Subject: Driverless tracked carrier for crews and equipment

Good morning,

We equip quarries, tunnel sites and rescue services with driverless transport. We need a tracked transport robot that runs under our own dispatch system and takes crews and their gear from the depot to the work face and back. We expect to order 120 a year.

It must seat three people, belted, and carry 500 kg in all, at up to 12 km/h and for 25 km on a charge. The routes cross concrete yards, which it must not break up, and turf, gravel with loose stones, and mud. Laden, it has to take 15 per cent ramps both ways, hold itself there without power, and turn on the spot on concrete and on turf. From full speed it must stop within 4 m, for a person in its path or for an emergency stop. Riders, and bystanders on either flank, must be able to reach a stop.

Trailers and tunnels limit it to 3.5 m long, 2.0 m wide and 3.0 m high with the aerial standing, and to 4.0 t empty. Some passengers are hurt or tired and board from either flank, so the parked vehicle's floor may lie no higher than 600 mm. The doors must stay shut under way. With all power gone they must still open from inside, and from outside for rescuers with a key. A dead vehicle must be towable.

We need 30 kW of drive power and a 350 V battery, to suit our 20 A DC chargers, whose inlet takes an M50 x 1.5 panel seat. Our aerial is a whip 1,234 mm tall on an M12 stud. Protection is to be IP54.

We understand that you have your own machining, welding, painting and assembly, and regular suppliers of castings, forgings, pressings, mouldings, rubber, gears, springs, heat treatment and electronics.

Kind regards

**Design reasoning**

**A cabin inside the tracks**

I start with the weights. I allow 3.5 t empty as an estimate, so 4.0 t laden, or 39.2 kN. A 15 per cent ramp then asks 5.8 kN, and I take 1.0 kN a track for rolling on hard ground. Turning on the spot will prove harder than either.

Three people abreast need a seat 1,200 wide. If the cabin sits between the tracks, two tracks of 500 leave 1.0 m of the permitted 2.0, so that fails. If it sits on top of low tracks, the floor lies above corner wheels that stand 850 high with the belt round them, and the limit is 600. So I lead each track round the whole outline of the hull and pass the cabin crosswise through both loops. The floor then lies at 484, and 1,141 is left between the seat and the roof. The price is two long, heavy tracks.

A narrow spine between the tracks takes cooling and cables. The doors sit in shallow pods outside the tracks. The aerial can't go on the hull's top, at 2,320, since its tip would reach 3,554. I stand it on a truss behind the left outer frame, at 1,430.

**Making it turn**

On its four lower corner wheels the vehicle stands 2,270 long on a gauge of 740. With a friction of 0.7, a spin turn asks 0.7 x 39.2 x 1,135 / 740 + 1.0 = 43 kN of each track. The ground gives 13.7 kN, so no motor can turn it.

It needs a short footprint. Two pairs of road wheels in each track, 514 apart, bring the demand down to 0.7 x 39.2 x 257 / 740 + 1.0 = 10.5 kN. Fixed wheels would do that, but the vehicle would then also load and unload on 514 mm, and the wheels could not yield to a stone. So I put each pair on a swing arm with a hydraulic ram. Parked, the wheels are up and it stands on the long base. To drive, they come down 20 below the corner wheels.

Each pair bears about 10 kN. A 40 mm ram at 165 bar gives 20.7 kN; with levers of 118 and 173 it holds a pair on its stop up to 14 kN and recoils into an accumulator beyond that. The arms are 20 mm S355 plate, laser-cut, with both hub pilots and the pin's hole milled in one set-up.

A dead vehicle with its road wheels up stands on the long base, and would follow a tow only in a nearly straight line. So each arm has an eye that lines up, once the arm is down, with a hole in both frames. One flank at a time is jacked up until its track hangs free, and a long key through the left frames opens the power pack's valves to the tank. A pair with its hub and axle weighs 0.29 kN and draws its ram out with 0.29 x 173 / 118 = 0.43 kN, against the 0.2 I allow for the seals. The track, at 0.3 kN a metre and 8 kN of pull, sags 0.3 x 2.27² / (8 x 8) = 0.024 m by itself, so it leaves the wheels their 20 mm. A bar from the towing kit, 50 thick and 600 long, then goes through frames and eye and holds the pair down without pressure. A collar stops it at the outer frame, and two spring plungers just behind that frame keep it from working out. Should one pair a side carry everything, 20 kN each, its bar bears 20 x 173 / 122 = 28 kN in the middle of 555 mm. That bends it with 320 MPa, so the bars are 42CrMo4, like the axles.

**Track and wheels**

Steel links would break up the yards, so the track is one rubber band, cured round a bought steel-cord belt. At 1,000 N/mm and 490 wide the cord breaks at 490 kN. The band is 39 thick, with 81 bars of 20 outside and cogs of 21 inside. The bars' stepped middles have 20° flanks so that they leave the mould.

The corner wheels run in grit, so they are ductile iron, sand-cast with walls of 7: two dishes back to back, with windows for the mud. Only seats, pilots and screw holes are machined.

The front idler slides ±50 in the frames. Two 32 mm rams at 65 bar push it with 10.5 kN. The accumulator's gas stands at 160 bar, so the idler yields only above about 26 kN, as when a stone gets under the belt.

**The drives**

Only 170 mm lies between the inner frames, and a motor with brake and reducer is over 400 long. So each drive goes inside its sprocket. The turn needs 10.5 kN x 0.38 m = 4,000 N m on concrete. On turf, with a friction of 0.8 and 1.6 kN for rolling, it needs 4,750. A 15 kW motor gives 60 N m; through a 100:1 hub at 94 per cent that is 5,600 N m. The motor could peak at 150 N m, but the hub bears 9,000 N m, so the inverter stops at 95. At 8,400 rpm the sprocket turns at 84 rpm, which is 12 km/h on the cord's radius of 380.

At that peak the track pulls 23.4 kN, 270 mm out from the inner frame. Hung from one side, the drive would load its flange with 6.3 kN m. I therefore carry the sprocket's outer side too, on a spherical roller bearing and a 42CrMo4 stub axle. The stub is hollow, so a key reaches the hub's disconnect for towing.

**Hull**

An 8 mm tub of folded 5052 plate passes through four 15 mm ring frames. In steel of the same thickness the hull would be about 1.3 t heavier and break the 4.0 t limit; at half the thickness its plates would have three eighths of the bending stiffness. Laser-cut plate needs no tools at 120 vehicles a year. Welding moves it by millimetres, so axle holes are drilled in line, and drive seats faced and bored, after welding. Shim packs take up the width. Leaves, rims and hoods are curved both ways, so those are pressed.

**Doors and the ways out**

Each flank has two leaves, hinged along the sloping ends and meeting in the middle. A gas strut lifts each leaf and holds it open at 100°. Two slam latches to a leaf are sprung shut, so a power cut or an emergency stop leaves them closed. Solenoids open them at standstill only. Pull cables work them from a lever under the roof and from a key-locked handle on each flank.

**Electrics, water and hoses**

Two 175 V, 100 Ah packs in series make 350 V and 35 kWh. They lie under the seat and cargo deck. Inverters, computer, safety board and the radio for the dispatch system ride on a rubber-mounted tray on the rear wall. Two lidars and twelve cameras watch the way. The motors' leads pass one entry plate and run down the spine. Water runs from a front radiator through motors and inverters. A bought power pack in the spine feeds the swing arms' rams by hoses through the inner frames. The stops and two safety radars lie in series, in two channels, and cut the drives' torque and the brakes' supply, so that springs apply the brakes.

**Putting it together**

The hull is welded, machined and painted first. Then come the drives, idlers, swing arms, electrics and spine skins, and after them the pods. The endless tracks go on last but for the aerial: each is hung over its pod and levered over the wheels with the tensioner drawn back and the road wheels up. A worn track is changed whole, the same way; on the left the aerial's truss comes off first.

**Against the email**

- Size: met. Length is 3,170 with the idler fully forward, width 1,802 over the doors' corner eyes, height 2,684 to the aerial's tip when driving.
- Floor height: met, 484 parked.
- Empty mass: 3.5 t estimated against 4.0; to be weighed.
- Three seats and 500 kg: met in the layout; the belt anchors are to be tested.
- Speed and drive power: met, 12 km/h and 30 kW.
- Ramps: met straight up and down; steering on them is to be tested. The rated pull is 2 x 5.6 / 0.38 = 29 kN, against 7.8 for the climb on hard ground. Climbing at 12 km/h on hard ground takes 7.8 kN x 3.33 m/s = 26 kW of the 28 at the tracks. Going down with full packs, the 8 kW brake resistor limits it to about 8 km/h.
- Holding: met. The brakes give 2 x 35 x 100 / 0.38 = 18.4 kN against 5.8.
- Stopping: to be tested. With the rotors' inertia I expect 2.0 m of braking on the level and 2.8 down the ramp, plus about 0.5 m of delay, against 4 m.
- Range: to be tested. 2.0 kN over 25 km is 14 kWh at the tracks, out of 35.
- Turning on the spot: within rated torque on concrete, and on turf while the track sinks in by less than 20; the friction values are to be tested. Deeper, the corner wheels bear too and the turn asks more. The sinkage on turf has yet to be worked out, and if it is over 20, the road wheels must come down further.
- Towing: open. The hubs' disconnects and the holes for the props are drawn, but the drawbar's coupling and the towing kit aren't in the model yet. Both must be drawn, and the coupling sized for a ramp, before release. If the road wheels are up, they are first let down and propped with the kit's four bars.
- Doors, stops, charge inlet and aerial: met in the layout. IP54 and the link to the dispatch system are to be tested.
- Concrete yards: only rubber touches them; wear from turning is to be tested.
- Gravel and mud: not shown. Road wheels and front idlers yield to a stone, but pull and steering in mud must be worked out with its sinkage, and both grounds then tried.

The weak spots follow from the short footprint. Above about 6° of slope the loaded pairs should recoil until the corner wheels at that end touch. I expect it still to steer, but that needs a trial. If hydraulic pressure is lost, the hull sinks 20 onto its corner wheels and the vehicle must stop, since it can't steer like that. Like one that dies parked, it must be jacked up and propped before a tow can steer it. Propped wheels can't yield to a stone, so the tow goes at walking pace. With its hubs disconnected the vehicle has no brakes, so it must hang on a rigid drawbar before the key draws them out of mesh.

design.py (build123d, millimetres) builds the pieces and their assembly, and ends with product, the parts list, where each made piece names the folder of its shop programs. Its other words: bodies: what moves as one, the first standing still; joins: how the copies of a body hold; joints: a tree, each at 0 in the pose drawn; stops: copies that meet at the end of a range; loops: pins that close a linkage; couples: gears, screws, belts and cables; rolls: how it runs on the floor; cables: drawn only; order: each copy with the way it comes from, and how far; show: about six seconds of the product at work; along: threaded on before the wire is fixed; carries: the load of its use; yearly: how many are made in a year; spec: the ratings, loads, sizes and flows of such a product; drives: what moves each axis; tools: tool points with their payload. Part 1 of 5:

FILE: design.py
"""Tracked transport robot: x runs across, y from front to rear, z up."""

import functools
import math
from collections import defaultdict

from build123d import *


# Tracks
LOW_Y, LOW_Z, TOP_Y, TOP_Z = 1135, 425, 640, 1975
TRACK_X, TRACK_W, ARCH = 370, 500, 38
BARS, TEETH = 81, 21
BELT_R, BELT_T, CORD_DEPTH = 366, 39, 14
CORD_R = BELT_R + CORD_DEPTH
COG_H, COG_TIP, COG_ROOT = 21, 38, 44
CARCASS, CARCASS_PINS = (490, 32), (20, 3)  # the steel-cord belt inside, and the mould's pins that hold it at every third pitch
GUIDE_PLAY, LEAD_IN = 2, 15  # the wheels' treads and the guide strips run in two lanes through the cogs
BAR_H, BAR_W, BAR_STEP, BAR_BENDS, BAR_BLEND, BAR_DRAFT = 20, 46, 44, (85, 140), 14, 5
BUTTRESS_W, BUTTRESS_X, BUTTRESS_DRAFT = 61, 170, 20  # a bar's stepped middle is broader at the root, so that it leaves the mould

# Corner wheels
DISH_H, ROOT_R, RIM_R, RIM_W, RIM_RINGS = 238, 310, 258, 70, (276, 294)
TOOTH_TIP, TOOTH_ROOT = 30, 48
DRIVE_TOOTH, TOOTH_STEP = (52, 70), 18  # behind its face a sprocket's tooth fills the gap between two cogs but for 5
WHEEL_WALL, FOOT_R, FOOT_T, TREAD_W, TREAD_DRAFT, CAST_STOCK, DISH_BLEND = 7, 162, 16, 28, 0.6, 2, 4
SEAT_RIM, CLAMP_HOLE = 18, 5.5  # a wheel's foot is faced this far beyond its bolt circle, while screws hold it through its ledges
WINDOWS, WINDOW, LEDGE_R, LEDGE_Z = 7, (80, 26), (202, 250), 152
SPROCKET_PILOT, SPROCKET_PCD, SPROCKET_BOLTS = 230, 270, 12
IDLER_PILOT, IDLER_PCD, IDLER_BOLTS = 120, 164, 6
HUB_L, HUB_D, HUB_FLANGE_D, HUB_FLANGE_T, HUB_SEAT = 288, 116, 200, 24, 108
AXLE_D, AXLE_HOLE, AXLE_THREAD, SPACER_D, THREAD_L = 50, 50.5, 45, 65, 16
TAPER_BEARING, CONE_W, CUP_W, CUP_BORE, CONE_ABUTMENT = (50, 90, 21.75), 20, 17, 77, 58  # ISO 355 30210
HUB_SEAL = (65, 90, 13)
SHIM_D, SHIM_T = 70, 3  # a pack of 0 to 6 at each end of an axle's stack suits it to the welded frames, and lines the wheels up
KM9 = (45, 65, 10)  # locknut: thread, outside, width

# Tensioners
TAKE_UP, TONGUE, BLOCK, SLIDE_PLAY = 50, 80, (120, 100, 44), 0.5
GIB, GIB_PROUD, GIB_SCREWS, THRUST_T, COUPLER = (166, 42, 10, 8), 0.75, (40, 4, 28), 8, (40, 45)  # gib: length, width, rail, flange
RAM_D, RAM_OUT, BARREL_D, BARREL_L, RAM_HEIGHT, CYLINDER_FEET = 32, 60, 44, 140, 24, (100, 76)
ACCUMULATOR_AT, VALVE_BLOCK, VESSEL, VALVE_SCREWS, HOSE_Z, PIPE_DIP = (-640, 360), (70, 70, 40), (120, 140), 50, 445, 70
PICKUP_HOLE, PICKUP_X = 30, 200

# Road wheels: up between the frames while it is parked, and down on the bottom runs while it drives
ROAD_Y, PIVOT_Y, PIVOT_Z, PROUD = 80, 430, 310, 20  # they lie evenly about the centre of mass, and come down so far below the corner wheels
ROAD_D, ROAD_RIM, ROAD_EDGE, ROAD_BOSS, ROAD_SEAT = 270, 10, 3, (84, 30), 68
SWING_ARM, SWING_T, RAISED, CRANK, CRANK_ANGLE, CRANK_ROOT, PIN_BOSS_R = 220, 20, 5, 130, 105, 70, 26
SWING_FLANGE_D, SWING_PCD, SWING_BOLTS = 180, 150, 8
ROAD_RAM, ROAD_RAM_AT, PISTON_L, RAM_ENDS = (40, 22, 50), (320, 420), 24, (14, 20)  # bore, rod, outside; its fixed pin's distance from the pivot, and height; cap and gland
FORK, FORK_GAP, FORK_THROATS, FORK_BASE = (40, 50), 28, (36, 55), 18
RAM_PIN_HEAD, RAM_PIN_THREAD = (30, 14), (16, 27)  # shoulder screw ISO 7379, 20 x 50
RAM_LUG_FOOT, RAM_LUG_BACK, RAM_LUG_TOP = (80, 464), 70, (20, 600)
POWER_Z, POWER_BLOCK, POWER_TANK, POWER_SCREWS, POWER_PORTS = 305, (155, 120, 130), 290, (80, 44), (45, 32, 24)
HOSE_D, HOSE_HOLE, HOSE_WAY, RAM_PORTS, RAM_PORT_PITCH = 12, 36, 28, 120, 30
PROP, PROP_EYE, HAND_RELEASE = (122, 61.4), (53, 80), 25  # for towing, bars as thick as an axle go through the frames and the lowered arms' eyes; the valves' release lies so far above the power pack's middle

# Drives; the stations are distances from the vehicle's middle
COVER_X, SHIELD_X, NOSE_X, STATOR_X, BRAKE_X, SPINDLE_X, TRUNNION_X = 72, 78, 88, 99, 240, 312, 550
HOUSING_D, NECK_D, HOUSING_FLANGES, HOUSING_PCD, DRIVE_BOLTS = 262, 200, (30, 24), 236, 12
STATOR_D, STATOR_L, STATOR_PCD, ROTOR_D, ROTOR_BORE, STACK_L = 176, 124, 160, 126, 44, 96
SHIELD_D, SHIELD_PCD, LEAD_PCD, LEADS, COVER_D, COVER_PCD = 204, 188, 146, 5, 96, 78
BRAKE_D, BRAKE_L, BRAKE_PCD, BRAKE_SINK = 165, 66, 145, 8  # a spring-applied brake of size 14
BRAKE_HUB, BRAKE_RING_D, CIRCLIP, CIRCLIP_GROOVE = 34, 42, (28.6, 37, 1.5), 1.6  # DIN 471 for a shaft of 30
BRAKE_LEAD_X, BRAKE_LEAD_R, RESOLVER, RESOLVER_LEAD_R = 257, 155, (20, 52, 12), 21
WAVE_SPRING = (52, 61.5, 3)  # bore, outside and fitted height; 6 high when free
MOTOR_BEARING, TRUNNION_BEARING = (35, 62, 14), (50, 90, 23)  # 6007, 22210
SHAFT_D, SHAFT_ENDS, KEY, KEY_X = 30, (80, 352), (28, 8, 7), (258, 331)
SPINDLE_SPIGOT, SPINDLE_PCD, SPINDLE_T, SPIGOT_L, CASE_END, GEAR_RATIO = 190, 230, 22, 6, 500, 100
CASE_FLANGE_D, CASE_FLANGE_T, BELL_D, BELL_T = 298, 26, 296, 14  # the bell is located by its bore, so its bolts bear no shear
BELL_FLOOR, BELL_GAP, BELL_SEAL = 24, 4, (84, 110, 5.5)
OIL_PLUG_R, OIL_PLUG_ANGLE, SERVICE_D = 98, -135, 26  # a drain plug and a level plug lie 45 degrees to each side of that line
STUB_D, STUB_BORE, STUB_FLANGE, STUB_PCD, STUB_BOLTS, STUB_FLOAT = 90, 22, (168, 16), 134, 8, 4
DOUBLER_T, DOUBLER_FROM, FRAME_RIB, FRAME_RIB_END, FRAME_RIB_R, COPE = 17, 180, (490, 75, 12), (80, 25), 124, 1
PAD_D, PAD_T, WELD_STOCK = 264, 5, 3  # pads and doublers come that much thicker, and are faced and bored after welding

# Hull: every outline lies r out from four corner centres; s runs up the sloping ends
HULL_LOW, HULL_TOP, HULL_R = (995, 595), (548, 1920), 400
LEAN = math.degrees(math.atan2(HULL_LOW[0] - HULL_TOP[0], HULL_TOP[1] - HULL_LOW[1]))
MID_Z = (HULL_LOW[1] + HULL_TOP[1]) / 2
FRAME_T, INNER_X, OUTER_X = 15, 85, 640
BAY_X = INNER_X + FRAME_T
SPAN = OUTER_X - BAY_X
WEB_Z, WEB_T, WEB_ENDS = 520, 12, (1240, 960)  # front and rear
AIR_HOLES, AIR_HOLE_Z, AIR_HOLE_D = (520, 640, 760), 1700, 80
TIE_DOWNS, TIE_DOWN_DROP = ((-925, 90, 12), (-565, 100, 18)), 41  # y, width and bar of each eye
UNDER_LUGS = ((-650, 74, 20), (-410, 220, 10), (-240, 18, 28), (-168, 18, 28), (205, 16, 28), (258, 40, 22))  # y, length and drop: jacking pads, and stops for a trestle
TUB_X, TUB_T, TUB_BEND, TUB_R = 824, 8, 12, 190
FLOOR_Z, WELL_Y, SHELF_Z, CEILING_Z, ROOF_Y, WELL_CUT = 480, 690, 845, 1580, 246, 225
SHELF_JOINT, CEILING_JOINT = 960, 760
BEAM_Y, BEAM, BEAM_TOP, STRIP = 170, (50, 40), 2280, (520, TREAD_W, 60)
SCRAPER_Y, SCRAPER_T, SCRAPER_BEND, SCRAPER_W, SCRAPER_DROP, SCRAPER_SCREWS = (1000, 1065), 6, 14, (210, 140), 195, (1022, 75)
SPINE_T, SPINE_BLEND, SPINE_SKIRT, SPINE_SCREW_R = 4, 38, 325, 340
SPINE_X, SPINE_SEAM = INNER_X + FRAME_T + SPINE_T, 3
LOUVRE_S, LOUVRE_SLOTS, LOUVRE_PITCH, LOUVRE_SLOT, LOUVRE_DEPTH, SLAT, SLAT_TILT = (260, 880), 9, 47, 26, 41, (150, 34, 3), 40
BAFFLE_Z, BAFFLE_T, BAFFLE_PLAY = 160, 6, 2
SENSOR, SENSOR_NOSE, SENSOR_SCREWS = (120, 54, 44), (110, 24), (90, -48)  # they look out of a louvre's first and last slot
INLET_S, INLET_THREAD, INLET_BODY, INLET_HEAD = 300, 50, 55, (72, 26)  # in the rear louvre panel
BELLY_Y = 640
UPPER_HOOD_SCREWS, LOWER_HOOD_SCREWS = ((910, 1020), (30, 230)), ((170, 230), (665, 730))  # up the end, along the run
LOUVRE_SCREWS, BELLY_SCREWS = (290, 850), (-600, -160, 160, 600)

# Pods
POD_X, DOOR_X, FACE_R = OUTER_X + FRAME_T, 843, 246
FACE_BLEND, RIM_BLEND, SKIN_T, DOOR_PROUD, DOOR_GAP, SEAM = 90, 40, 6, 4, 6, 5
GUARD_R, NOTCH_R, NOTCH_BLEND = 364, 285, 30
RIM_PLAY, BACKING, BACKING_R = 0.15, (110, 40, 4), 340  # at a rim's back edge and at the root of its weld
SIDE_NOTCH, END_NOTCH = ((40, 130), (1328, 1254)), (498, 412)
PANEL_R, PANEL_H = (288, 345), 2.5
LUG, LUG_R, LUG_S, LUG_TOP_Y, LUG_LOW_Y = (50, 40, 10), 374, (250, 690, 1030), 150, (160, 650)
CAMERA_Y, CAMERA_R, CAMERA_CONE, CAMERA_D, CAMERA_PCD = 347, 337, (96, 62, 28), 36, 66
RIM_SLOT_Y, RIM_SLOT_S, RIM_SLOT_R, SLOT = 246, 690, 328, (42, 11)
CORNER_CAMERA = (26, 36)  # looks out of the slot in each sloping rim
BADGE, BADGE_RIB, BADGE_R = (250, 46, 3), (6, 1.5), 318
RIM_RING_S, RIM_RING_R = (217, 1229), 337
RIM_RING, RIM_RING_BAR, RIM_SADDLE, RIM_KEEPER = (90, 27, 58, 20), (13, 12), (54, 28, 17), (34, 26, 11)  # ring: width, straight, drop, tip
ANTENNA_Y, ANTENNA_Z, ANTENNA_STUD = 1484, 1430, 16
TRUSS_T, TRUSS_TIP, TRUSS_DEPTH, TRUSS_NOSE, TRUSS_CHORD, TRUSS_BLEND = 25, 16, (104, 202), 28, 22, 4.5
TRUSS_WINDOWS = (((-14, 0), (-38, 0), (-34, -42), (-12, -40)), ((-60, 0), (-88, 0), (-84, -46), (-54, -44)), ((-104, 0), (-156, 0), (-124, -100), (-112, -100)),
                 ((-180, 0), (-224, 0), (-206, -54), (-166, -52)), ((-246, 0), (-312, 0), (-262, -142), (-232, -134)))  # from the antenna's axis and the top chord
TRUSS_HOLES = (((-63, -68), 30), ((-172, -92), 54))
SPRING_BASE, WHIP = (74, 46, 158), (24, 12, 1076)
RIM_STOP_S, RIM_KEY_S, PANEL_THREAD, RIM_GLAND_AT = 770, 610, 22, (760, 860)  # at the left rear and the right front
KEY_GLAND_AT, PULL_BEND = (677, 2078), 60  # the least radius of a release cable
COAX_AT, TRUSS_FOOT = (600, 360), (36, 10)

# Door hinges
HINGE_S, HINGE_R, DOOR_SWING = (404, 972), 331, 100
COVER, COVER_TAB, COVER_SCREWS = (311, 66, 22), (22, 5), (286, 33)
KNUCKLE_R, PIN_D, PIN_BUSH, NECK_R, ARM_T, ARM_ANGLE = 16, 20, (20, 24, 22, 30, 1.5), (62, 90), 20, 275
HINGE_LUG, LUG_SCREWS, HINGE_WINDOW = (48, 14, 24), (28, 176), (55, 43)
STILE, STILE_AT, STILE_S = (40, 5), (232, 805), (10, 992)
STRUT_S, STRUT_BASE, STRUT_EYE, STRUT_TUBE, STRUT_ROD = 36, (-270, 800), (170, 760), (22, 300), 10  # shut, it lies just past centre
POST_FOOT, POST_SCREWS, POST_T = (-30, 50), (-18, 38), 20

# Door fittings, as (y, z) on the leaf
HANDLE_Z, HANDLE_PLAN, HANDLE_RIM, HANDLE_DEPTH = 1252, ((59, 195), (256, 68)), 22, 36
FINGER_WELL, PANEL_DEPTH, RECESS_WALL = 44, 12, 4
THUMB_NOTCH, FINGER_GROOVE = (90, 10, 3), (150, 40, 16, 8)
KEYPAD_Y, KEYPAD = 178, (66, 80, 8)
HASP_Z, HASP_Y, HASP, HASP_WALL, HASP_FLOOR, HASP_TOE = (435, 2065), 38, (156, 66, 29), 8, 2, 6
HASP_EYE, HASP_EYE_Z, HASP_BLEND, HASP_DOT, HASP_SLOT_Y = (40, 16), 17, 6.5, (122, 10), 46
UPPER_BRACKET_AT, UPPER_BRACKET = (565, 1885), (135, 232, 4)
LOWER_BRACKET_AT, LOWER_BRACKET = (993, 613), (76, 210, 48)
BRACKET_SCREWS = 150
RINGS_AT, RING, RING_SCREWS = ((560, 1705), (1000, 806)), (92, 62, 9), 30
EYE_AT, EYE_R, EYE_D, EYE_H = (1133, 553), 38, 16, 58
WARNING_AT, WARNING, WARNING_SCREWS = (635, 436), (740, 58, 20), 684
DOOR_SLOTS = ((423, 2069, 90), (423, 535, 90), (90, 1650, 0), (90, 863, 0), (720, 1802, LEAN), (912, 1237, LEAN), (1098, 669, LEAN))
SKIRT_SLOT = ((538, 319), (32, 8))
RIB_Y, RIB, RIB_Z, GRAB_Z, GRAB = 30, (30, 40), (500, 2090), 1300, (220, 45, 16)

# Slam latches on floor and roof, two to a leaf; the origin of each lies under its striker's bar
STRIKER, STRIKER_WIRE, STRIKER_REACH, STRIKER_SCREWS = (44, 70, 6), 10, 37, 48
LOCK_BASE, LOCK_BODY, LOCK_SCREWS, LOCK_H = (90, 54, 6), (24, 75), (60, 39), 56
HOOK_ARM, HOOK_T, HOOK_SWING = 45, 10, 20

# Cabin and electrics
PACK, PACK_X, PACK_Y, PACK_SCREWS, PACK_VENT = (1150, 290, 310), -25, (400, -65), (1184, 220), 40
BENCH_W, BENCH_T, BENCH_Y, BENCH_SCREWS, CUSHION = 1300, 6, (-300, -245, 1000), (-283, 982, 390), (1200, 390, 45)
BENCH_RIB, BENCH_RIBS_Y, LOW_RIB_Z, DECK_SCREWS = (25, 50), (-40, 400, 600), 540, (170, 7)
DECK_GLANDS_X, DECK_GLANDS_Y, GUARD_Y, GUARD_TOP = (632, 598, 564, 530), 872, (785, 800, 832), 945
BACK_REST_W, BACK_REST_FOOT, BACK_REST_TOP, BACK_REST_SCREWS, BACK_CUSHIONS_Z = 1260, 300, 1880, (283, 1862), (1175, 1620)
SPRUNG_SEAT, SEAT_BASE = (1200, 400, 110), (10, 65)  # its base stands in by so much, and is so high
SEAT_PITCH, LAP_BELT, LAP_BELT_RISE, LAP_BELT_ANGLE, ANCHOR_PLATE = 400, (380, 300, 47, 2), 100, 45, (40, 44, 4)
ANCHOR_Y, ANCHOR_SPAN, BELT_BAR, BULKHEAD_W = 190, 350, (1200, 40), 1110
TRAY, TRAY_S, MOUNT, MOUNT_GRID = (1320, 520, 6), 640, (30, 25), (420, 480, 4, 2)
CASING_W, CASING_H, CASING_T, CABIN_BEND, CASING_S, CASING_SCREWS = 1380, 220, 6, 12, (340, 920), (1440, 480)
TRANSIT_S, TRANSIT, TRANSIT_PITCH, TRANSIT_SCREWS = 300, (174, 148), 24, (154, 128)
VENT_X, VENT_Y, VENT, VENT_CUT, VENT_SCREWS, VENT_FAN = 740, -130, (116, 14), 92, 104, 38
SWITCH_AT, EARTH_X, EARTH_Y = (778, 430), -330, (-240, -285)
RAIL, FLOOR_RAILS_Y, DECK_RAILS_Y, RAIL_SCREWS = (1200, 34, 11), (-380, -600), (340, 640), (100, 12)
GLAND_X, GLAND_PITCH, ROOF_GLAND_Y, SWITCH_BOX, CONTROLS_Z, RELEASE_X = 730, 60, 150, (72, 72, 55), 1900, 540
COOLER_S, COOLER, COOLER_R, COOLER_SCREWS, COOLER_SEAL = sum(LOUVRE_S) / 2, (165, 420, 70), 300, (380, 28), (7, 30)
FAN, PUMP_AT = (140, 38, 124.5), (150, 270)
UNITS = {"Computer": ((-480, 125), (260, 190, 80)), "Junction box": ((-60, 125), (340, 190, 110)), "Radio": ((270, 140), (150, 110, 45)),
         "Backup battery": ((520, 130), (170, 130, 95)), "Inverter": ((480, -105), (260, 180, 90)), "Converter": ((-170, -105), (190, 130, 65))}
BOARD_AT, BOARD, BOARD_SCREWS, STANDOFF = (140, -110), (170, 110, 1.6), ((160, 100), (64, 62)), 16
BOARD_POSTS = [(u * x / 2, v * y / 2) for x, y in BOARD_SCREWS for u in (1, -1) for v in (1, -1)]
PLUG_ROWS = (("supply", "computer", "stop", "contactors", "left inverter", "right inverter"),
             ("cooling", "right brake", "left brake", "lock 1", "lock 2", "lock 3", "lock 4"))
PLUGS = {name: ((k - (len(row) - 1) / 2) * 21, y) for row, y in zip(PLUG_ROWS, (44, -44)) for k, name in enumerate(row)}
PLUGS.update({f"{name} stop": (73, y) for name, y in (("left", 22), ("right", 0), ("radio", -22))})
PLUGS.update({f"{name} radar": (-72, y) for name, y in (("front", -3), ("rear", -17))})

SLIP = 0.04  # ground off a standing axle, so that it slides through its bearings
SHRINK = 0.09  # the corner wheels' outer rings turn under load and are shrunk into aluminium, S7: they still grip at 90 C
SEAT_FIT, ROTOR_FIT = 0.01, 0.08  # the motor shaft is ground this much over size: k5 for its bearings, and for the shrunk-on rotor
FLOAT = 0.02  # H6: a bearing's outer ring slides in its seat
SEAL_GRIP = 0.3  # ISO 6194, for a rubber-covered seal
BOND = 0.04  # play for retaining compound
CLEAR = {3: 3.4, 4: 4.5, 5: 5.5, 6: 6.6, 8: 9, 10: 11, 12: 13.5, 16: 17.5}
BASE = (Align.CENTER, Align.CENTER, Align.MIN)


# ---------------------------------------------------------------- shared outlines

def polar(centre, r, angle):
    return centre[0] + r * math.cos(math.radians(angle)), centre[1] + r * math.sin(math.radians(angle))


def on_side(s, r, end=1):
    """The point s up the hull's sloping end from its lower corner centre, and r out."""
    y, z = polar(polar(HULL_LOW, s, 90 + LEAN), r, LEAN)
    return end * y, z


def side_at(z, r):
    """The point of the sloping end, r out, that lies at height z."""
    return on_side((z - on_side(0, r)[1]) / math.cos(math.radians(LEAN)), r)


def mirrored(half):
    """A closed outline from its right half."""
    return [*half, *[(-u, v) for u, v in reversed(half) if u]]


def mirrored_y(half):
    """A closed outline from its upper half."""
    return [*[(u, -v) for u, v in half], *reversed(half)]


def both(points):
    return [(end * u, v) for u, v in points for end in (1, -1)]


def aim(origin, z_dir, x_dir=None):
    return Plane(origin, x_dir=x_dir, z_dir=z_dir).location


def section(*points):
    """A half section to revolve about Z, from (r, z) or (r, z, chamfer)."""
    corners = []
    for before, p, after in zip((points[-1], *points), points, (*points[1:], points[0])):
        here = Vector(p[:2])
        corners += [tuple(here + (Vector(q[:2]) - here).normalized() * p[2])[:2] for q in (before, after)] if len(p) > 2 else [p]
    with BuildSketch(Plane.XZ) as half:
        with BuildLine():
            Polyline(*corners, close=True)
        make_face()
    return half.sketch


def kinks(sketch):
    """The vertices at which an outline turns a corner."""
    found = []
    for face in sketch.faces():
        edges = face.outer_wire().order_edges()
        found += [b @ 0 for a, b in zip(edges, [*edges[1:], edges[0]]) if (a % 1).dot(b % 0) < 0.999]
    return [v for v in sketch.vertices() if any((Vector(v) - p).length < 0.01 for p in found)]


def blended(half, radius, ring_flat=1.5):
    """A wheel's half section with its inside corners filled: by a radius at the foot, where the load is, and by flats elsewhere."""
    with BuildSketch(Plane.XZ) as rounded:
        add(Plane.XZ.to_local_coords(half))
        face = rounded.face()
        inside = [(v.X, v.Y) for v in rounded.vertices() if sum(face.is_inside(Vector(*polar((v.X, v.Y), 0.5, a))) for a in range(5, 360, 10)) > 20]
        for r, z in inside:
            fill = fillet if r == FOOT_R else chamfer
            fill(rounded.vertices().sort_by_distance((r, z))[0], ring_flat if z > DISH_H - 4 else radius)
    return rounded.sketch


def fold(line, thickness, radius):
    """The section of a sheet whose middle follows the line."""
    with BuildSketch() as strip:
        with BuildLine():
            FilletPolyline(*line, radius=radius + thickness / 2)
        trace(line_width=thickness)
    return strip.sketch


def outline(r):
    """The hull's rounded trapezoid."""
    with BuildSketch() as plan:
        Polygon(*mirrored([HULL_LOW, HULL_TOP]), align=None)
        offset(amount=r)
    return plan.sketch


# ---------------------------------------------------------------- tracks

ARCH_R = LOW_Y ** 2 / (2 * ARCH)
ARCH_ANGLE = math.degrees(math.asin(LOW_Y / ARCH_R))
ARCH_CENTRE = (0, LOW_Z - math.sqrt(ARCH_R ** 2 - LOW_Y ** 2))
RUN_ANGLE = math.degrees(math.atan2(LOW_Y - TOP_Y, TOP_Z - LOW_Z))
RUNS = (TOP_Y, CORD_R * math.radians(90 - RUN_ANGLE), math.hypot(LOW_Y - TOP_Y, TOP_Z - LOW_Z),
        CORD_R * math.radians(90 + RUN_ANGLE + ARCH_ANGLE), (ARCH_R - CORD_R) * math.radians(ARCH_ANGLE))
PITCH = 2 * sum(RUNS) / BARS


def on_track(s):
    """The cord line s rearward from the middle of the top run: y, z and the angle of its outward normal."""
    s %= 2 * sum(RUNS)
    if s > sum(RUNS):
        y, z, angle = on_track(2 * sum(RUNS) - s)
        return -y, z, 180 - angle
    if s <= RUNS[0]:
        return s, TOP_Z + CORD_R, 90
    if (s := s - RUNS[0]) <= RUNS[1]:
        angle = 90 - math.degrees(s / CORD_R)
        return *polar((TOP_Y, TOP_Z), CORD_R, angle), angle
    if (s := s - RUNS[1]) <= RUNS[2]:
        return *polar(polar((TOP_Y, TOP_Z), CORD_R, RUN_ANGLE), s, RUN_ANGLE - 90), RUN_ANGLE
    if (s := s - RUNS[2]) <= RUNS[3]:
        angle = RUN_ANGLE - math.degrees(s / CORD_R)
        return *polar((LOW_Y, LOW_Z), CORD_R, angle), angle
    angle = 90 - ARCH_ANGLE + math.degrees((s - RUNS[3]) / (ARCH_R - CORD_R))
    return *polar(ARCH_CENTRE, ARCH_R - CORD_R, angle), angle - 180


def tooth_angle(centre):
    """Where a tooth of the wheel at that corner stands between two cogs."""
    gaps = [a for y, z, a in (on_track((k + 0.5) * PITCH) for k in range(BARS)) if abs(math.dist((y, z), centre) - CORD_R) < 1e-6]
    return gaps[len(gaps) // 2]


def track_loop(r):
    """What the track encloses where it lies r from the wheels' centres."""
    low, top = (LOW_Y, LOW_Z), (TOP_Y, TOP_Z)
    with BuildSketch() as loop:
        with BuildLine():
            CenterArc(top, r, RUN_ANGLE, 90 - RUN_ANGLE)
            ThreePointArc(*[polar(low, r, a) for a in (-90 - ARCH_ANGLE, -45, RUN_ANGLE)])
            Line(polar(low, r, RUN_ANGLE), polar(top, r, RUN_ANGLE))
            mirror(about=Plane.YZ)
            Line((-TOP_Y, TOP_Z + r), (TOP_Y, TOP_Z + r))
            CenterArc(ARCH_CENTRE, ARCH_R - r, 90 - ARCH_ANGLE, 2 * ARCH_ANGLE)
        make_face()
    return loop.sketch


TREAD_Z = DISH_H - RIM_W - 4
LANE_X = TREAD_Z - TREAD_W / 2


def cogs():
    """One rib across the inside of the track, standing along -Z, with the two lanes through it."""
    lane, lean = TREAD_W / 2 + GUIDE_PLAY, COG_H * math.tan(math.radians(LEAD_IN))
    with BuildPart() as rib:
        with BuildSketch(Plane.YZ):
            Polygon(*mirrored([(COG_TIP / 2, -COG_H), (COG_ROOT / 2, 0), (COG_ROOT / 2, 2)]), align=None)
        extrude(amount=TRACK_W / 2, both=True)
        with BuildSketch(Plane.XZ):
            with GridLocations(2 * LANE_X, 0, 2, 1):
                Polygon(*mirrored([(lane + lean, -COG_H), (lane, 0), (lane, 2)]), align=None)
        extrude(amount=COG_ROOT, both=True, mode=Mode.SUBTRACT)
    return rib.part


def ground_bar(sunk=5):
    """Its ends stand over a cog, and its middle is stepped along the run; it reaches into the band and past the crest, for the bends."""
    (inner, outer), end = BAR_BENDS, TRACK_W / 2 + 10
    with BuildPart() as bar:
        for width, draft, ends in ((BAR_W, BAR_DRAFT, [(end, BAR_W)]), (BUTTRESS_W, BUTTRESS_DRAFT, [(end, BAR_W - 4), (BUTTRESS_X, BUTTRESS_W)])):
            mitre = width / 2 * math.tan(math.atan2(BAR_STEP, outer - inner) / 2)
            with BuildSketch(Plane.XY.offset(BELT_T - sunk)) as plan:
                ahead, behind = [mirrored([*[(x, (side * w - BAR_STEP) / 2) for x, w in ends], (outer + side * mitre, (side * width - BAR_STEP) / 2),
                                           (inner + side * mitre, (side * width + BAR_STEP) / 2)]) for side in (1, -1)]
                Polygon(*ahead, *reversed(behind), align=None)
                fillet(plan.vertices().filter_by_position(Axis.X, 1 - BUTTRESS_X, BUTTRESS_X - 1), BAR_BLEND)
            extrude(amount=BAR_H + 2 * sunk, taper=draft)
    return bar.part


def in_belt(offset=0):
    """A frame on the track's inner face at each pitch: X across, Z outward."""
    return [aim((*polar((y, z), -CORD_DEPTH, a), 0), (*polar((0, 0), 1, a), 0), (0, 0, -1)) for y, z, a in (on_track(k * PITCH + offset) for k in range(BARS))]


COVER_T = (BELT_T - CARCASS[1]) / 2


def make_track_carcass():
    with BuildPart() as carcass:
        with BuildSketch():
            add(track_loop(BELT_R + BELT_T - COVER_T))
            add(track_loop(BELT_R + COVER_T), mode=Mode.SUBTRACT)
        extrude(amount=CARCASS[0] / 2, both=True)
    return carcass.part


def make_track_belt():
    """One seamless rubber band with its bars and cogs, vulcanised round the carcass."""
    with BuildPart() as belt:
        with BuildSketch():
            add(track_loop(BELT_R + BELT_T))
        extrude(amount=TRACK_W / 2, both=True)
        with Locations(*in_belt(-BAR_STEP / 2)):
            add(ground_bar())
        with BuildSketch():
            add(track_loop(BELT_R + BELT_T + BAR_H))
            add(track_loop(BELT_R), mode=Mode.SUBTRACT)
        extrude(amount=TRACK_W / 2, both=True, mode=Mode.INTERSECT)
        with Locations(*in_belt()):
            add(cogs())
        add(make_track_carcass(), mode=Mode.SUBTRACT)
        with Locations(*in_belt(PITCH / 2)[::CARCASS_PINS[1]]):
            Cylinder(CARCASS_PINS[0] / 2, 2 * BELT_T / 3, mode=Mode.SUBTRACT)
    return belt.part


# ---------------------------------------------------------------- corner wheels

CLAMP_HOLES = [polar((0, 0), sum(LEDGE_R) / 2 + 2, 360 * (k + 0.5) / WINDOWS) for k in range(WINDOWS)]
TOOTH, WIDE_TOOTH = (TOOTH_TIP, TOOTH_ROOT, DISH_H), (*DRIVE_TOOTH, DISH_H - TOOTH_STEP)


def dish_back():
    """A dish's back, from the wheel's waist out to the edge of its tread."""
    lip, web, under = DISH_H - WHEEL_WALL - 1, TREAD_Z - WHEEL_WALL, LEDGE_Z - WHEEL_WALL
    return [(FOOT_R + WHEEL_WALL, 0), (LEDGE_R[0] + WHEEL_WALL - 1, under), (LEDGE_R[1] + WHEEL_WALL, under), (RIM_R + WHEEL_WALL + 3, lip), (ROOT_R - WHEEL_WALL, lip), (ROOT_R - WHEEL_WALL + 2, web),
            (BELT_R - WHEEL_WALL, web), (BELT_R - WHEEL_WALL, TREAD_Z - TREAD_W), (BELT_R, TREAD_Z - TREAD_W), (BELT_R - TREAD_DRAFT, TREAD_Z)]


def dish_section(pilot, pcd, machined=True):
    stock, seat, face = 0 if machined else CAST_STOCK, pcd / 2 + SEAT_RIM - 2, FOOT_T / 2
    rings = [p for r in reversed(RIM_RINGS) for p in ((r + 3, DISH_H), (r, DISH_H - 3), (r - 3, DISH_H))]
    bore = [(pilot / 2, face, 1), (pilot / 2, 0)] if machined else [
        (seat, face), (seat - 2 * stock, face + stock), (pilot / 2 - stock, face + stock), (pilot / 2 - stock - 0.5, 0)]
    return blended(section(*bore, *dish_back(), (ROOT_R + 2, TREAD_Z), (ROOT_R, DISH_H), *rings, (RIM_R + 4, DISH_H),
                           *[(r, LEDGE_Z) for r in LEDGE_R[::-1]], (FOOT_R, face)), DISH_BLEND)


def teeth(tip, root, top):
    with BuildPart() as ring_of_teeth:
        with BuildSketch(Plane.XY.offset(TREAD_Z)):
            with PolarLocations(0, TEETH):
                Polygon(*mirrored_y([(ROOT_R - 6, root / 2 + 2), (BELT_R - 1.5, tip / 2 + 2)]), align=None)
        extrude(amount=top - TREAD_Z, taper=1.5)
    return ring_of_teeth.part


def tooth_cores(tip, root, top):
    with BuildPart() as cores:  # the teeth are cored from behind
        with BuildSketch(Plane.XY.offset(TREAD_Z - WHEEL_WALL - 6)) as plan:
            with PolarLocations(0, TEETH):
                Polygon(*mirrored_y([(ROOT_R - 2 * WHEEL_WALL - 4, root / 2 - WHEEL_WALL + 4), (BELT_R - WHEEL_WALL - 1, tip / 2 - WHEEL_WALL + 3)]), align=None)
            fillet(plan.vertices(), 4)
        extrude(amount=top - TREAD_Z + 4, taper=1.5)
    return cores.part


def windows():
    with BuildPart() as slots:  # they let the mud out
        with BuildSketch(Plane.XY.offset(LEDGE_Z)):
            with PolarLocations(sum(LEDGE_R) / 2 + 2, WINDOWS):
                SlotOverall(*WINDOW, rotation=90)
        extrude(amount=-WHEEL_WALL, taper=3)
    return slots.part


def wheel(pilot, pcd, bolts, bolt, driving=False):
    """One iron casting, since it runs in grit: two dishes back to back, each with a toothed rim, and behind it a smooth tread on which the track lies."""
    with BuildPart() as drum:
        revolve(dish_section(pilot, pcd), Axis.Z)
        add(teeth(*TOOTH))
        if driving:
            add(teeth(*WIDE_TOOTH))
            add(tooth_cores(*WIDE_TOOTH), mode=Mode.SUBTRACT)
        add(tooth_cores(*TOOTH), mode=Mode.SUBTRACT)
        add(windows(), mode=Mode.SUBTRACT)
        with Locations(*[(*p, LEDGE_Z) for p in CLAMP_HOLES]):
            Hole(CLAMP_HOLE / 2, WHEEL_WALL)
        mirror(about=Plane.XY)
        with Locations((0, 0, FOOT_T / 2)), PolarLocations(pcd / 2, bolts, 180 / bolts):
            Hole(CLEAR[bolt] / 2, FOOT_T)
    return drum.part


def make_idler_wheel():
    return wheel(IDLER_PILOT, IDLER_PCD, IDLER_BOLTS, 12)


def make_sprocket():
    return wheel(SPROCKET_PILOT, SPROCKET_PCD, SPROCKET_BOLTS, 16, driving=True)


def bearing_hub(flange, foot, pcd, bolts, bolt):
    """Its bearings stand wide apart, which spares the axle; the foot that is bolted to its flange lies in its middle."""
    end, seat, pilot, back = HUB_L / 2, (TAPER_BEARING[1] - SHRINK) / 2, IDLER_PILOT / 2 - 0.03, -foot / 2 - HUB_FLANGE_T
    r, bore = HUB_D / 2, TAPER_BEARING[1] / 2 - 5
    with BuildPart() as hub:
        revolve(section((seat, -end, 1), (r, -end, 1), (r, back), (flange / 2, back, 1), (flange / 2, -foot / 2, 1), (pilot, -foot / 2), (pilot, foot / 2 + 2),
                        (r, foot / 2 + 8), (r, end, 1), (seat, end, 1), (seat, HUB_SEAT), (bore, HUB_SEAT), (bore, -HUB_SEAT), (seat, -HUB_SEAT)), Axis.Z)
        with Locations((0, 0, -foot / 2)), PolarLocations(pcd / 2, bolts, 180 / bolts):
            Hole(bolt / 2, HUB_FLANGE_T)
    return hub.part


def make_idler_hub():
    return bearing_hub(HUB_FLANGE_D, FOOT_T, IDLER_PCD, IDLER_BOLTS, 12)


def axle(grip):
    """An axle with a locknut's thread at each end of its grip."""
    r, t, neck, end = (AXLE_D - SLIP) / 2, AXLE_THREAD / 2, grip / 2 - 5, grip / 2 + THREAD_L
    half = [(r, neck, 1), (t - 1.2, neck), (t - 1.2, neck + 3), (t, neck + 3), (t, end, 1.2), (0, end)]
    with BuildPart() as shaft:
        revolve(section(*[(p[0], -p[1], *p[2:]) for p in reversed(half)], *half), Axis.Z)
    return shaft.part


AXLE_GRIP = SPAN + 2 * FRAME_T
BLOCK_OUT = GIB[3] + SLIDE_PLAY / 2  # from a frame to its block's flange
TONGUE_L = GIB[3] + FRAME_T + GIB_PROUD + SLIDE_PLAY
THRUST_AT = AXLE_GRIP / 2 + BLOCK_OUT - TONGUE_L - THRUST_T
FRONT_GRIP = AXLE_GRIP + 2 * (BLOCK_OUT + BLOCK[2])
SPACER_L, FRONT_SPACER_L = [end - SHIM_T - HUB_SEAT - TAPER_BEARING[2] for end in (SPAN / 2, THRUST_AT)]
CONE_SEAT = HUB_SEAT + TAPER_BEARING[2] - CONE_W


def make_axle():
    return axle(AXLE_GRIP)


def make_front_axle():
    return axle(FRONT_GRIP)


def sleeve(bore, outside, length, edge=0.5):
    with BuildPart() as ring:
        revolve(section((bore / 2, 0, edge), (outside / 2, 0, edge), (outside / 2, length, edge), (bore / 2, length, edge)), Axis.Z)
    return ring.part


def make_axle_spacer():
    """Its bore centres it on the axle, and it carries the sleeve of the hub's seal."""
    return sleeve(AXLE_D + SLIP, SPACER_D - SLIP, SPACER_L, 1.5)


def make_front_spacer():
    """An axle spacer that leaves room for a thrust plate."""
    return sleeve(AXLE_D + SLIP, SPACER_D - SLIP, FRONT_SPACER_L, 1.5)


def make_bearing_spacer():
    """Faced to suit its two bearings, for 0.05 of end float."""
    return sleeve(AXLE_D + 1, CONE_ABUTMENT, 2 * CONE_SEAT)


def make_slide_block():
    """Carries the front axle between two gibs in a window of a frame."""
    with BuildPart() as block:
        with BuildSketch():
            RectangleRounded(BLOCK[0], BLOCK[1], 6)
        extrude(amount=BLOCK[2])
        with BuildSketch():
            RectangleRounded(TONGUE, TONGUE, 8)
        extrude(amount=-TONGUE_L)
        Hole(AXLE_D / 2 + 0.02)
        with Locations((PICKUP_HOLE, 0, BLOCK[2])), GridLocations(0, 2 * PICKUP_HOLE, 1, 2):  # for the speed pickup's lead, whichever way up the block lies
            Hole(CLEAR[8] / 2)
        with Locations(aim((BLOCK[0] / 2, 0, RAM_HEIGHT - BLOCK_OUT), (1, 0, 0))):
            Hole(8, 25)
    return block.part


def make_thrust_plate():
    """Clamped on a block's tongue, so that the block holds its gibs from both sides."""
    with BuildPart() as plate:
        with BuildSketch():
            RectangleRounded(TONGUE + 10, BLOCK[1], 6)
            Circle(AXLE_D / 2 + 0.25, mode=Mode.SUBTRACT)
        extrude(amount=THRUST_T)
        with Locations((PICKUP_HOLE, 0, THRUST_T)), GridLocations(0, 2 * PICKUP_HOLE, 1, 2):  # the speed pickup's screw and lead
            CounterSinkHole(CLEAR[8] / 2, 1.12 * 8 + 0.2, THRUST_T, 90)
    return plate.part


# ---------------------------------------------------------------- road wheels

ROAD_ENDS = {"front": -1, "rear": 1}
PIVOTS = {end: (ROAD_Y + end * PIVOT_Y, PIVOT_Z) for end in ROAD_ENDS.values()}
RAM_PINS = {end: (y + end * ROAD_RAM_AT[0], ROAD_RAM_AT[1]) for end, (y, _) in PIVOTS.items()}
HOSE_HOLES = {end: (y - end * RAM_PORTS, z) for end, (y, z) in RAM_PINS.items()}
POWER_HOLES = [(ROAD_Y + u * POWER_SCREWS[0] / 2, POWER_Z + v * POWER_SCREWS[1] / 2) for u in (-1, 1) for v in (-1, 1)]
ON_ARCH, LOWERED = [round(RAISED + math.degrees(math.asin((PIVOT_Z - (LOW_Z - BELT_R + rise + ROAD_D / 2)) / SWING_ARM)), 1) for rise in (ARCH, -PROUD)]
CRANK_PIN, FIXED_PIN = polar((0, 0), CRANK, CRANK_ANGLE), (-ROAD_RAM_AT[0], ROAD_RAM_AT[1] - PIVOT_Z)
RAM_SHUT, RAM_OPEN = [math.dist(FIXED_PIN, polar((0, 0), CRANK, CRANK_ANGLE + RAISED - swing)) for swing in (0, LOWERED)]
PROP_AT, PROP_DOWN = polar((0, 0), *PROP), polar((0, 0), PROP[0], PROP[1] + RAISED - LOWERED)
PROP_SEATS = [(y - end * PROP_DOWN[0], z + PROP_DOWN[1]) for end, (y, z) in PIVOTS.items()]
ROAD_GRIP, ROAD_SPACER_L = 2 * (LANE_X + ROAD_BOSS[1]), LANE_X - HUB_SEAT - TAPER_BEARING[2]

def road_wheel_section(machined=True):
    """The middle of the tread, and the seat of the spacer, lie at z = 0."""
    r, half, (boss, top), bore = ROAD_D / 2, TREAD_W / 2, ROAD_BOSS, (AXLE_D + SLIP) / 2
    web, rim = half - FOOT_T, r - TREAD_DRAFT - ROAD_RIM
    inside = [(boss / 2, top), (bore, top, 1), (bore, 0, 1), (ROAD_SEAT / 2, 0), (ROAD_SEAT / 2, web)] if machined else [(boss / 2, top + CAST_STOCK), (0, top + CAST_STOCK), (0, web)]
    corners = (rim - 1, web), (boss / 2 + 1, half)
    with BuildSketch(Plane.XZ) as half_section:
        add(Plane.XZ.to_local_coords(section(*inside, corners[0], (rim, -half), (r - TREAD_DRAFT, -half, ROAD_EDGE), (r, half, ROAD_EDGE), corners[1])))
        fillet([half_section.vertices().sort_by_distance(corner)[0] for corner in corners], DISH_BLEND + 1)
    return half_section.sketch


def make_road_wheel():
    """An iron dish that runs in one lane of the track; its tread stays as cast."""
    with BuildPart() as dish:
        revolve(road_wheel_section(), Axis.Z)
    return dish.part


def make_road_axle():
    """Turns with its two wheels; the locknuts clamp wheels, spacers and cones as one."""
    return axle(ROAD_GRIP)


def make_road_spacer():
    """Carries the sleeve of the hub's seal."""
    return sleeve(AXLE_D + SLIP, SPACER_D - SLIP, ROAD_SPACER_L, 1)


def make_swing_hub():
    """One at each end of a swing arm, with the bearings and seals of an idler's hub; its flange clears the cogs."""
    return bearing_hub(SWING_FLANGE_D, SWING_T, SWING_PCD, SWING_BOLTS, 10)


def make_swing_arm():
    """A bell crank: the pivot's hub at the origin, the wheels' hub along X, and the ram's pin above, beside the eye for a towing bar."""
    r = SWING_FLANGE_D / 2
    with BuildPart() as arm:
        with BuildSketch() as plan:
            with Locations((SWING_ARM / 2, 0)):
                SlotCenterToCenter(SWING_ARM, 2 * r)
            with Locations(Rot(0, 0, CRANK_ANGLE)):
                Polygon(*mirrored_y([(r - 20, CRANK_ROOT / 2), (CRANK, PIN_BOSS_R)]), align=None)
            with Locations(CRANK_PIN):
                Circle(PIN_BOSS_R)
            fillet([v for v in kinks(plan.sketch_local) if math.hypot(v.X, v.Y) < r + 5], SWING_T / 2)
            with Locations(PROP_AT):
                Circle(PROP_EYE[1] / 2)
        extrude(amount=SWING_T)
        with Locations((0, 0), (SWING_ARM, 0)):
            Hole(IDLER_PILOT / 2)
            with PolarLocations(SWING_PCD / 2, SWING_BOLTS, 180 / SWING_BOLTS):
                Hole(CLEAR[10] / 2)
        with Locations(CRANK_PIN):
            Hole(PIN_BUSH[1] / 2)
        with Locations(PROP_AT):
            Hole(PROP_EYE[0] / 2)
    return arm.part


def ram_lug(end):
    """Welded round the floor's fold and up the wall behind it, so that the ram's thrust goes into the planes of the plates."""
    (y, z), (foot, under), (tip, top) = RAM_PINS[end], RAM_LUG_FOOT, RAM_LUG_TOP
    y = abs(y)
    toe, neck, back = min(y - PIN_BOSS_R, WELL_Y) - foot, (y - PIN_BOSS_R, under), max(y + PIN_BOSS_R, WELL_Y + RAM_LUG_BACK)
    with BuildPart() as lug:
        with BuildSketch() as plan:
            Polygon((toe, FLOOR_Z), (toe, under), neck, (neck[0], z), polar((y, z), PIN_BOSS_R, -45 * (back > y + PIN_BOSS_R)), (back, FLOOR_Z), (WELL_Y + tip, top), (WELL_Y, top), align=None)
            fillet(plan.vertices().sort_by_distance(neck)[0], SWING_T / 2)
            with Locations((y, z)):
                Circle(PIN_BOSS_R)
            add(tub_plan(TUB_T / 2), mode=Mode.SUBTRACT)
        extrude(amount=SWING_T)
        with Locations((y, z)):
            Hole(PIN_BUSH[1] / 2)
    return lug.part


def make_front_ram_lug():
    return ram_lug(-1)


def make_rear_ram_lug():
    return ram_lug(1)


# ---------------------------------------------------------------- drives

HOUSING_X = BAY_X + PAD_T
WALL_X = STATOR_X + STATOR_L
BEARINGS_X = (STATOR_X - 2, WALL_X)
STACK_X = STATOR_X + (STATOR_L - STACK_L) / 2
BRAKE_HUB_X = BRAKE_X + 1
CIRCLIP_X = BRAKE_HUB_X + BRAKE_HUB + CIRCLIP_GROOVE - CIRCLIP[2]
OIL_PLUGS = [polar((0, 0), OIL_PLUG_R, angle) for angle in (-45, 45)]
SPROCKET_ANGLE = min((tooth_angle((LOW_Y, LOW_Z)) - 360 * k / TEETH for k in range(TEETH)), key=lambda angle: abs(angle - OIL_PLUG_ANGLE))
BRAKE_OUTLET = aim((-NECK_D / 2, 0, BRAKE_LEAD_X), (-1, 0, 0))


def make_motor_housing():
    """Its nose centres it in the frame's pad; the motor lies on one side of its wall, and the brake on the other."""
    length, r, neck, bore, nose = SPINDLE_X - HOUSING_X, HOUSING_D / 2, NECK_D / 2, STATOR_D / 2 + 0.03, NOSE_X - HOUSING_X
    first, last, wall, seat = HOUSING_FLANGES[0], length - HOUSING_FLANGES[1], WALL_X - HOUSING_X, (MOTOR_BEARING[1] + BOND) / 2
    pilot, floor = SHIELD_D / 2 - 0.05, BRAKE_X - HOUSING_X
    with BuildPart() as housing:
        revolve(section((bore, nose, 1), (pilot, nose, 1), (pilot, 0), (r, 0, 1), (r, first), (neck, first), (neck, last), (r, last), (r, length, 1),
                        (SPINDLE_SPIGOT / 2 + 0.02, length, 1), (SPINDLE_SPIGOT / 2 + 0.02, length - SPIGOT_L),  # 190 H8 for the hub's spindle
                        (bore, length - SPIGOT_L), (bore, floor), (seat - 4, floor), (seat - 4, wall + MOTOR_BEARING[2]), (seat, wall + MOTOR_BEARING[2]),
                        (seat, wall, 0.5), (bore, wall)), Axis.Z)
        with Locations((0, 0, floor)):
            with PolarLocations(STATOR_PCD / 2, 6):  # screws hold the stator when the housing is hot
                CounterSinkHole(CLEAR[6] / 2, 1.12 * 6, floor - wall, 90)
            with PolarLocations(BRAKE_PCD / 2, 3, 30):
                Hole(4, floor - wall)
        with Locations((0, 0, length)), PolarLocations(SPINDLE_PCD / 2, DRIVE_BOLTS, 15):
            Hole(CLEAR[16] / 2, HOUSING_FLANGES[1])
        with Locations(Pos(0, 0, -HOUSING_X) * BRAKE_OUTLET):  # M12 x 1.5 for the brake's gland
            Hole(6, neck - bore + 1)
        with Locations(Rot(180, 0, 0)):
            with PolarLocations(SPINDLE_PCD / 2, DRIVE_BOLTS, 15):  # a key reaches the spindle's bolts through these
                Hole(9.5, first)
            with PolarLocations(HOUSING_PCD / 2, DRIVE_BOLTS):
                Hole(6, first)
        with Locations(Pos(0, 0, nose) * Rot(180, 0, 0)), PolarLocations(SHIELD_PCD / 2, 6, 30):
            Hole(3, 18)
    return housing.part


def make_end_shield():
    """Carries the floating bearing with its wave spring, and the resolver on the same axis."""
    flange, spigot, length = NOSE_X - SHIELD_X, BEARINGS_X[0] - SHIELD_X, BEARINGS_X[0] + MOTOR_BEARING[2] - SHIELD_X
    r, skirt, seat, shoulder = SHIELD_D / 2 - 0.05, STATOR_D / 2 - 0.01, (MOTOR_BEARING[1] + FLOAT) / 2, spigot - WAVE_SPRING[2]
    pocket, floor = (RESOLVER[1] + BOND) / 2, SHAFT_ENDS[0] + RESOLVER[2] - SHIELD_X
    with BuildPart() as shield:
        revolve(section((pocket, 0, 0.5), (r, 0, 1), (r, flange), (skirt, flange), (skirt, spigot, 1), (COVER_D / 2, spigot), (COVER_D / 2, length, 1),
                        (seat, length, 1), (seat, shoulder), (pocket - 3, shoulder), (pocket - 3, floor), (pocket, floor)), Axis.Z)
        with Locations(Rot(180, 0, 0)):
            with PolarLocations(SHIELD_PCD / 2, 6, 30):
                CounterSinkHole(CLEAR[6] / 2, 1.12 * 6, flange, 90)
            with PolarLocations(LEAD_PCD / 2, LEADS):  # M20 x 1.5 for the glands
                Hole(10, spigot)
            with PolarLocations(COVER_PCD / 2, 3):
                Hole(3, 13)
    return shield.part


def make_motor_cover():
    """Closes the resolver's pocket."""
    with BuildPart() as cover:
        Cylinder(COVER_D / 2, SHIELD_X - COVER_X, align=BASE)
        with Locations(Rot(180, 0, 0)), PolarLocations(COVER_PCD / 2, 3):
            CounterSinkHole(CLEAR[6] / 2, 1.12 * 6, SHIELD_X - COVER_X, 90)
        with Locations((-RESOLVER_LEAD_R, 0)):  # M12 x 1.5 for the resolver's gland
            Hole(6)
    return cover.part


def make_motor_shaft(stock=0):
    """Stands where it does in the drive: z is the distance from the vehicle's middle."""
    r, seat, rotor, collar = SHAFT_D / 2 - 0.005, (MOTOR_BEARING[0] + SEAT_FIT) / 2 + stock, (ROTOR_BORE + ROTOR_FIT) / 2 + stock, STACK_X + STACK_L
    (first, last), tail, land, top = BEARINGS_X, (RESOLVER[0] - BOND) / 2, ROTOR_BORE / 2 - 1.5, ROTOR_BORE / 2 + 3
    groove = (BRAKE_HUB_X + BRAKE_HUB, CIRCLIP_X + CIRCLIP[2])
    with BuildPart() as shaft:
        revolve(section((0, SHAFT_ENDS[0]), (tail, SHAFT_ENDS[0], 0.5), (tail, SHAFT_ENDS[0] + RESOLVER[2]),
                        (r, SHAFT_ENDS[0] + RESOLVER[2], 0.5), (r, first), (seat, first, 0.5 + stock), (seat, first + MOTOR_BEARING[2]), (land, first + MOTOR_BEARING[2]),
                        (rotor, STACK_X + 2 * stock), (rotor, collar), (top, collar), (top, collar + 8), (land, collar + 8),
                        (land, last), (seat, last), (seat, last + MOTOR_BEARING[2], 0.5 + stock), (r, last + MOTOR_BEARING[2]),
                        (r, groove[0]), (CIRCLIP[0] / 2, groove[0]), (CIRCLIP[0] / 2, groove[1]), (r, groove[1]), (r, SHAFT_ENDS[1], 1), (0, SHAFT_ENDS[1])), Axis.Z)
        with BuildSketch(*[Plane((SHAFT_D / 2 - 4, 0, z), x_dir=(0, 0, 1), z_dir=(1, 0, 0)) for z in KEY_X]):  # DIN 6885 keyways, 8 x 4
            SlotOverall(KEY[0], KEY[1])
        extrude(amount=5, mode=Mode.SUBTRACT)
    return shaft.part


TRUNNION_SEAL_X, STUB_X = TRUNNION_X + TRUNNION_BEARING[2] + 2 * STUB_FLOAT, POD_X + DOUBLER_T


def make_trunnion():
    """A bell over the hub's case, which carries the sprockets' outboard bearing close to the outer frame; the hub's oil plugs lie in two holes of its floor."""
    start, bore, seat = TRACK_X + FOOT_T / 2, SPROCKET_PILOT / 2 + 0.03, (TRUNNION_BEARING[1] - SHRINK) / 2
    floor, shoulder, top = CASE_END + BELL_GAP - start, TRUNNION_X - start, TRUNNION_SEAL_X + HUB_SEAL[2] - start
    back, boss, throat = floor + BELL_FLOOR, TRUNNION_BEARING[1] / 2 + 15, TRUNNION_BEARING[1] / 2 - 5
    with BuildPart() as bell:
        revolve(section((bore, 0, 1), (BELL_D / 2, 0, 1), (BELL_D / 2, BELL_T, 1), (bore + 7, BELL_T), (bore + 7, back, 3), (boss, back, 6),
                        (boss, top, 1), (seat, top, 1), (seat, shoulder), (throat, shoulder), (throat, floor), (bore, floor)), Axis.Z)
        with Locations((0, 0, BELL_T)), PolarLocations(SPROCKET_PCD / 2, SPROCKET_BOLTS, 180 / SPROCKET_BOLTS):
            Hole(CLEAR[16] / 2, BELL_T)
        with Locations(*[(*at, back) for at in OIL_PLUGS]):
            Hole(SERVICE_D / 2 - 1, BELL_FLOOR)
    return bell.part


def make_stub_axle():
    """Pilots in the frame's doubler and floats in its bearing. A long key reaches the hub's disconnect through it, for towing."""
    tip, journal, r = TRUNNION_X - STUB_X - STUB_FLOAT, (TRUNNION_BEARING[0] - SLIP) / 2, (STUB_D - SLIP) / 2
    shoulder, land = tip + TRUNNION_BEARING[2] + 2 * STUB_FLOAT, (HUB_SEAL[0] - SLIP) / 2
    with BuildPart() as stub:
        revolve(section((STUB_BORE / 2, tip), (journal, tip, 1), (journal, shoulder), (land, shoulder, 1.5), (land, shoulder + 28), (r, shoulder + 50), (r, 0), (STUB_FLANGE[0] / 2, 0, 1),
                        (STUB_FLANGE[0] / 2, STUB_FLANGE[1], 1), (STUB_BORE / 2, STUB_FLANGE[1])), Axis.Z)
        with Locations((0, 0, STUB_FLANGE[1])), PolarLocations(STUB_PCD / 2, STUB_BOLTS, 180 / STUB_BOLTS):
            Hole(CLEAR[16] / 2, STUB_FLANGE[1])
    return stub.part


# ---------------------------------------------------------------- hull

FLOOR_HALF = [(WELL_Y, FLOOR_Z), (WELL_Y, SHELF_Z - WELL_CUT), (WELL_Y + WELL_CUT, SHELF_Z)]
WALL_CORNERS = [side_at(SHELF_Z, TUB_R), side_at(CEILING_Z, TUB_R)]
ROOF_HALF = [(ROOF_Y + WELL_CUT, CEILING_Z), (ROOF_Y, CEILING_Z + WELL_CUT), (ROOF_Y, HULL_TOP[1] + TUB_R)]
FLOOR_LINE = mirrored([(SHELF_JOINT, SHELF_Z), *reversed(FLOOR_HALF)])
WALL_LINE = [(SHELF_JOINT, SHELF_Z), *WALL_CORNERS, (CEILING_JOINT, CEILING_Z)]
ROOF_LINE = mirrored([(CEILING_JOINT, CEILING_Z), *ROOF_HALF])
FLOOR_TOP, SHELF_TOP = FLOOR_Z + TUB_T / 2, SHELF_Z + TUB_T / 2
DECK_TOP, ROOF_UNDER = SHELF_TOP + BENCH_T, HULL_TOP[1] + TUB_R - TUB_T / 2
CYLINDER_Y = -LOW_Y + BLOCK[0] / 2 + COUPLER[1] + RAM_OUT + BARREL_L / 2
WINDOW_H = TONGUE + SLIDE_PLAY + 2 * GIB[2]
POD_BOLTS = both([*[on_side(s, LUG_R) for s in LUG_S], (LUG_TOP_Y, HULL_TOP[1] + LUG_R), *[(y, HULL_LOW[1] - LUG_R) for y in LUG_LOW_Y]])
UPPER_HOOD_HOLES = [*[on_side(s, SPINE_SCREW_R) for s in UPPER_HOOD_SCREWS[0]], *[(y, HULL_TOP[1] + SPINE_SCREW_R) for y in UPPER_HOOD_SCREWS[1]]]
LOWER_HOOD_HOLES = [*[on_side(s, SPINE_SCREW_R) for s in LOWER_HOOD_SCREWS[0]], *[(y, HULL_LOW[1] - SPINE_SCREW_R) for y in LOWER_HOOD_SCREWS[1]]]
LOUVRE_HOLES = [on_side(s, SPINE_SCREW_R) for s in LOUVRE_SCREWS]
BELLY_HOLES = [(y, HULL_LOW[1] - SPINE_SCREW_R) for y in BELLY_SCREWS]
COOLER_HOLES = [on_side(COOLER_S + u * COOLER_SCREWS[0] / 2, COOLER_R + v * COOLER_SCREWS[1] / 2) for u in (-1, 1) for v in (-1, 1)]
PUMP_HOLES = [on_side(PUMP_AT[0] + s, PUMP_AT[1], -1) for s in (-30, 30)]
TRUSS_SCREWS = [aim((*side_at(z, HULL_R), FRAME_T / 2), (*polar((0, 0), 1, LEAN), 0), (0, 0, 1)) for z in (ANTENNA_Z + 20, ANTENNA_Z - TRUSS_DEPTH[1] - 20)]


def level(z, up=1):
    """A frame on a level plate of the tub, in the tub's coordinates: X across the vehicle."""
    return aim((0, z, 0), (0, up, 0), (0, 0, 1))


def wall(s, r=TUB_R - TUB_T / 2):
    """A frame on the rear wall's inner face, in the tub's coordinates: X across the vehicle, Y up the wall, Z into the cabin."""
    return aim((*on_side(s, r), 0), (*polar((0, 0), -1, LEAN), 0), (0, 0, 1))


def roof_side(end, x, z):
    return aim((end * (ROOF_Y - TUB_T / 2), z, x), (-end, 0, 0), (0, 0, 1))


def grid(at, *spacing):
    """Two by two places, or as many as given, about a frame."""
    return [at * p for p in GridLocations(*spacing, *(2, 2)[len(spacing) - 2:]).local_locations]


PACK_SEATS = [level(FLOOR_TOP) * Pos(PACK_X, y) for y in PACK_Y]
BENCH_HOLES = [grid(level(FLOOR_TOP) * Pos(0, BENCH_SCREWS[0]), BENCH_SCREWS[2], 0, 4, 1), grid(level(SHELF_TOP) * Pos(0, BENCH_SCREWS[1]), DECK_SCREWS[0], 0, DECK_SCREWS[1], 1)]
FLOOR_RAILS = [level(FLOOR_TOP) * Pos(0, y) for y in FLOOR_RAILS_Y]
DECK_RAILS = [level(DECK_TOP) * Pos(0, y) for y in DECK_RAILS_Y]
BACK_REST_HOLES = [grid(at, BENCH_SCREWS[2], 0, 4, 1) for at in (level(DECK_TOP) * Pos(0, BACK_REST_SCREWS[0]), roof_side(1, 0, BACK_REST_SCREWS[1]))]
LOCK_X = DOOR_X - SKIN_T - RIB[1] - STRIKER_REACH
LOCK_MIDDLE, STRIKERS_Z = -(LOCK_BASE[0] + STRIKER_WIRE) / 2, (FLOOR_TOP + LOCK_H, ROOF_UNDER - LOCK_H)
LOCK_BACK_X = LOCK_X + LOCK_MIDDLE - LOCK_BASE[0] / 2
LOCK_HOLES = [[p for at in grid(plate, 2 * (LOCK_X + LOCK_MIDDLE), 2 * RIB_Y) for p in grid(at, *LOCK_SCREWS)] for plate in (level(FLOOR_TOP), level(ROOF_UNDER, -1))]
SCRAPER_HOLES = [[level(SHELF_Z - TUB_T / 2, -1) * Pos(side * TRACK_X + x, -SCRAPER_SCREWS[0]) for x in (-SCRAPER_SCREWS[1], SCRAPER_SCREWS[1])] for side in (1, -1)]
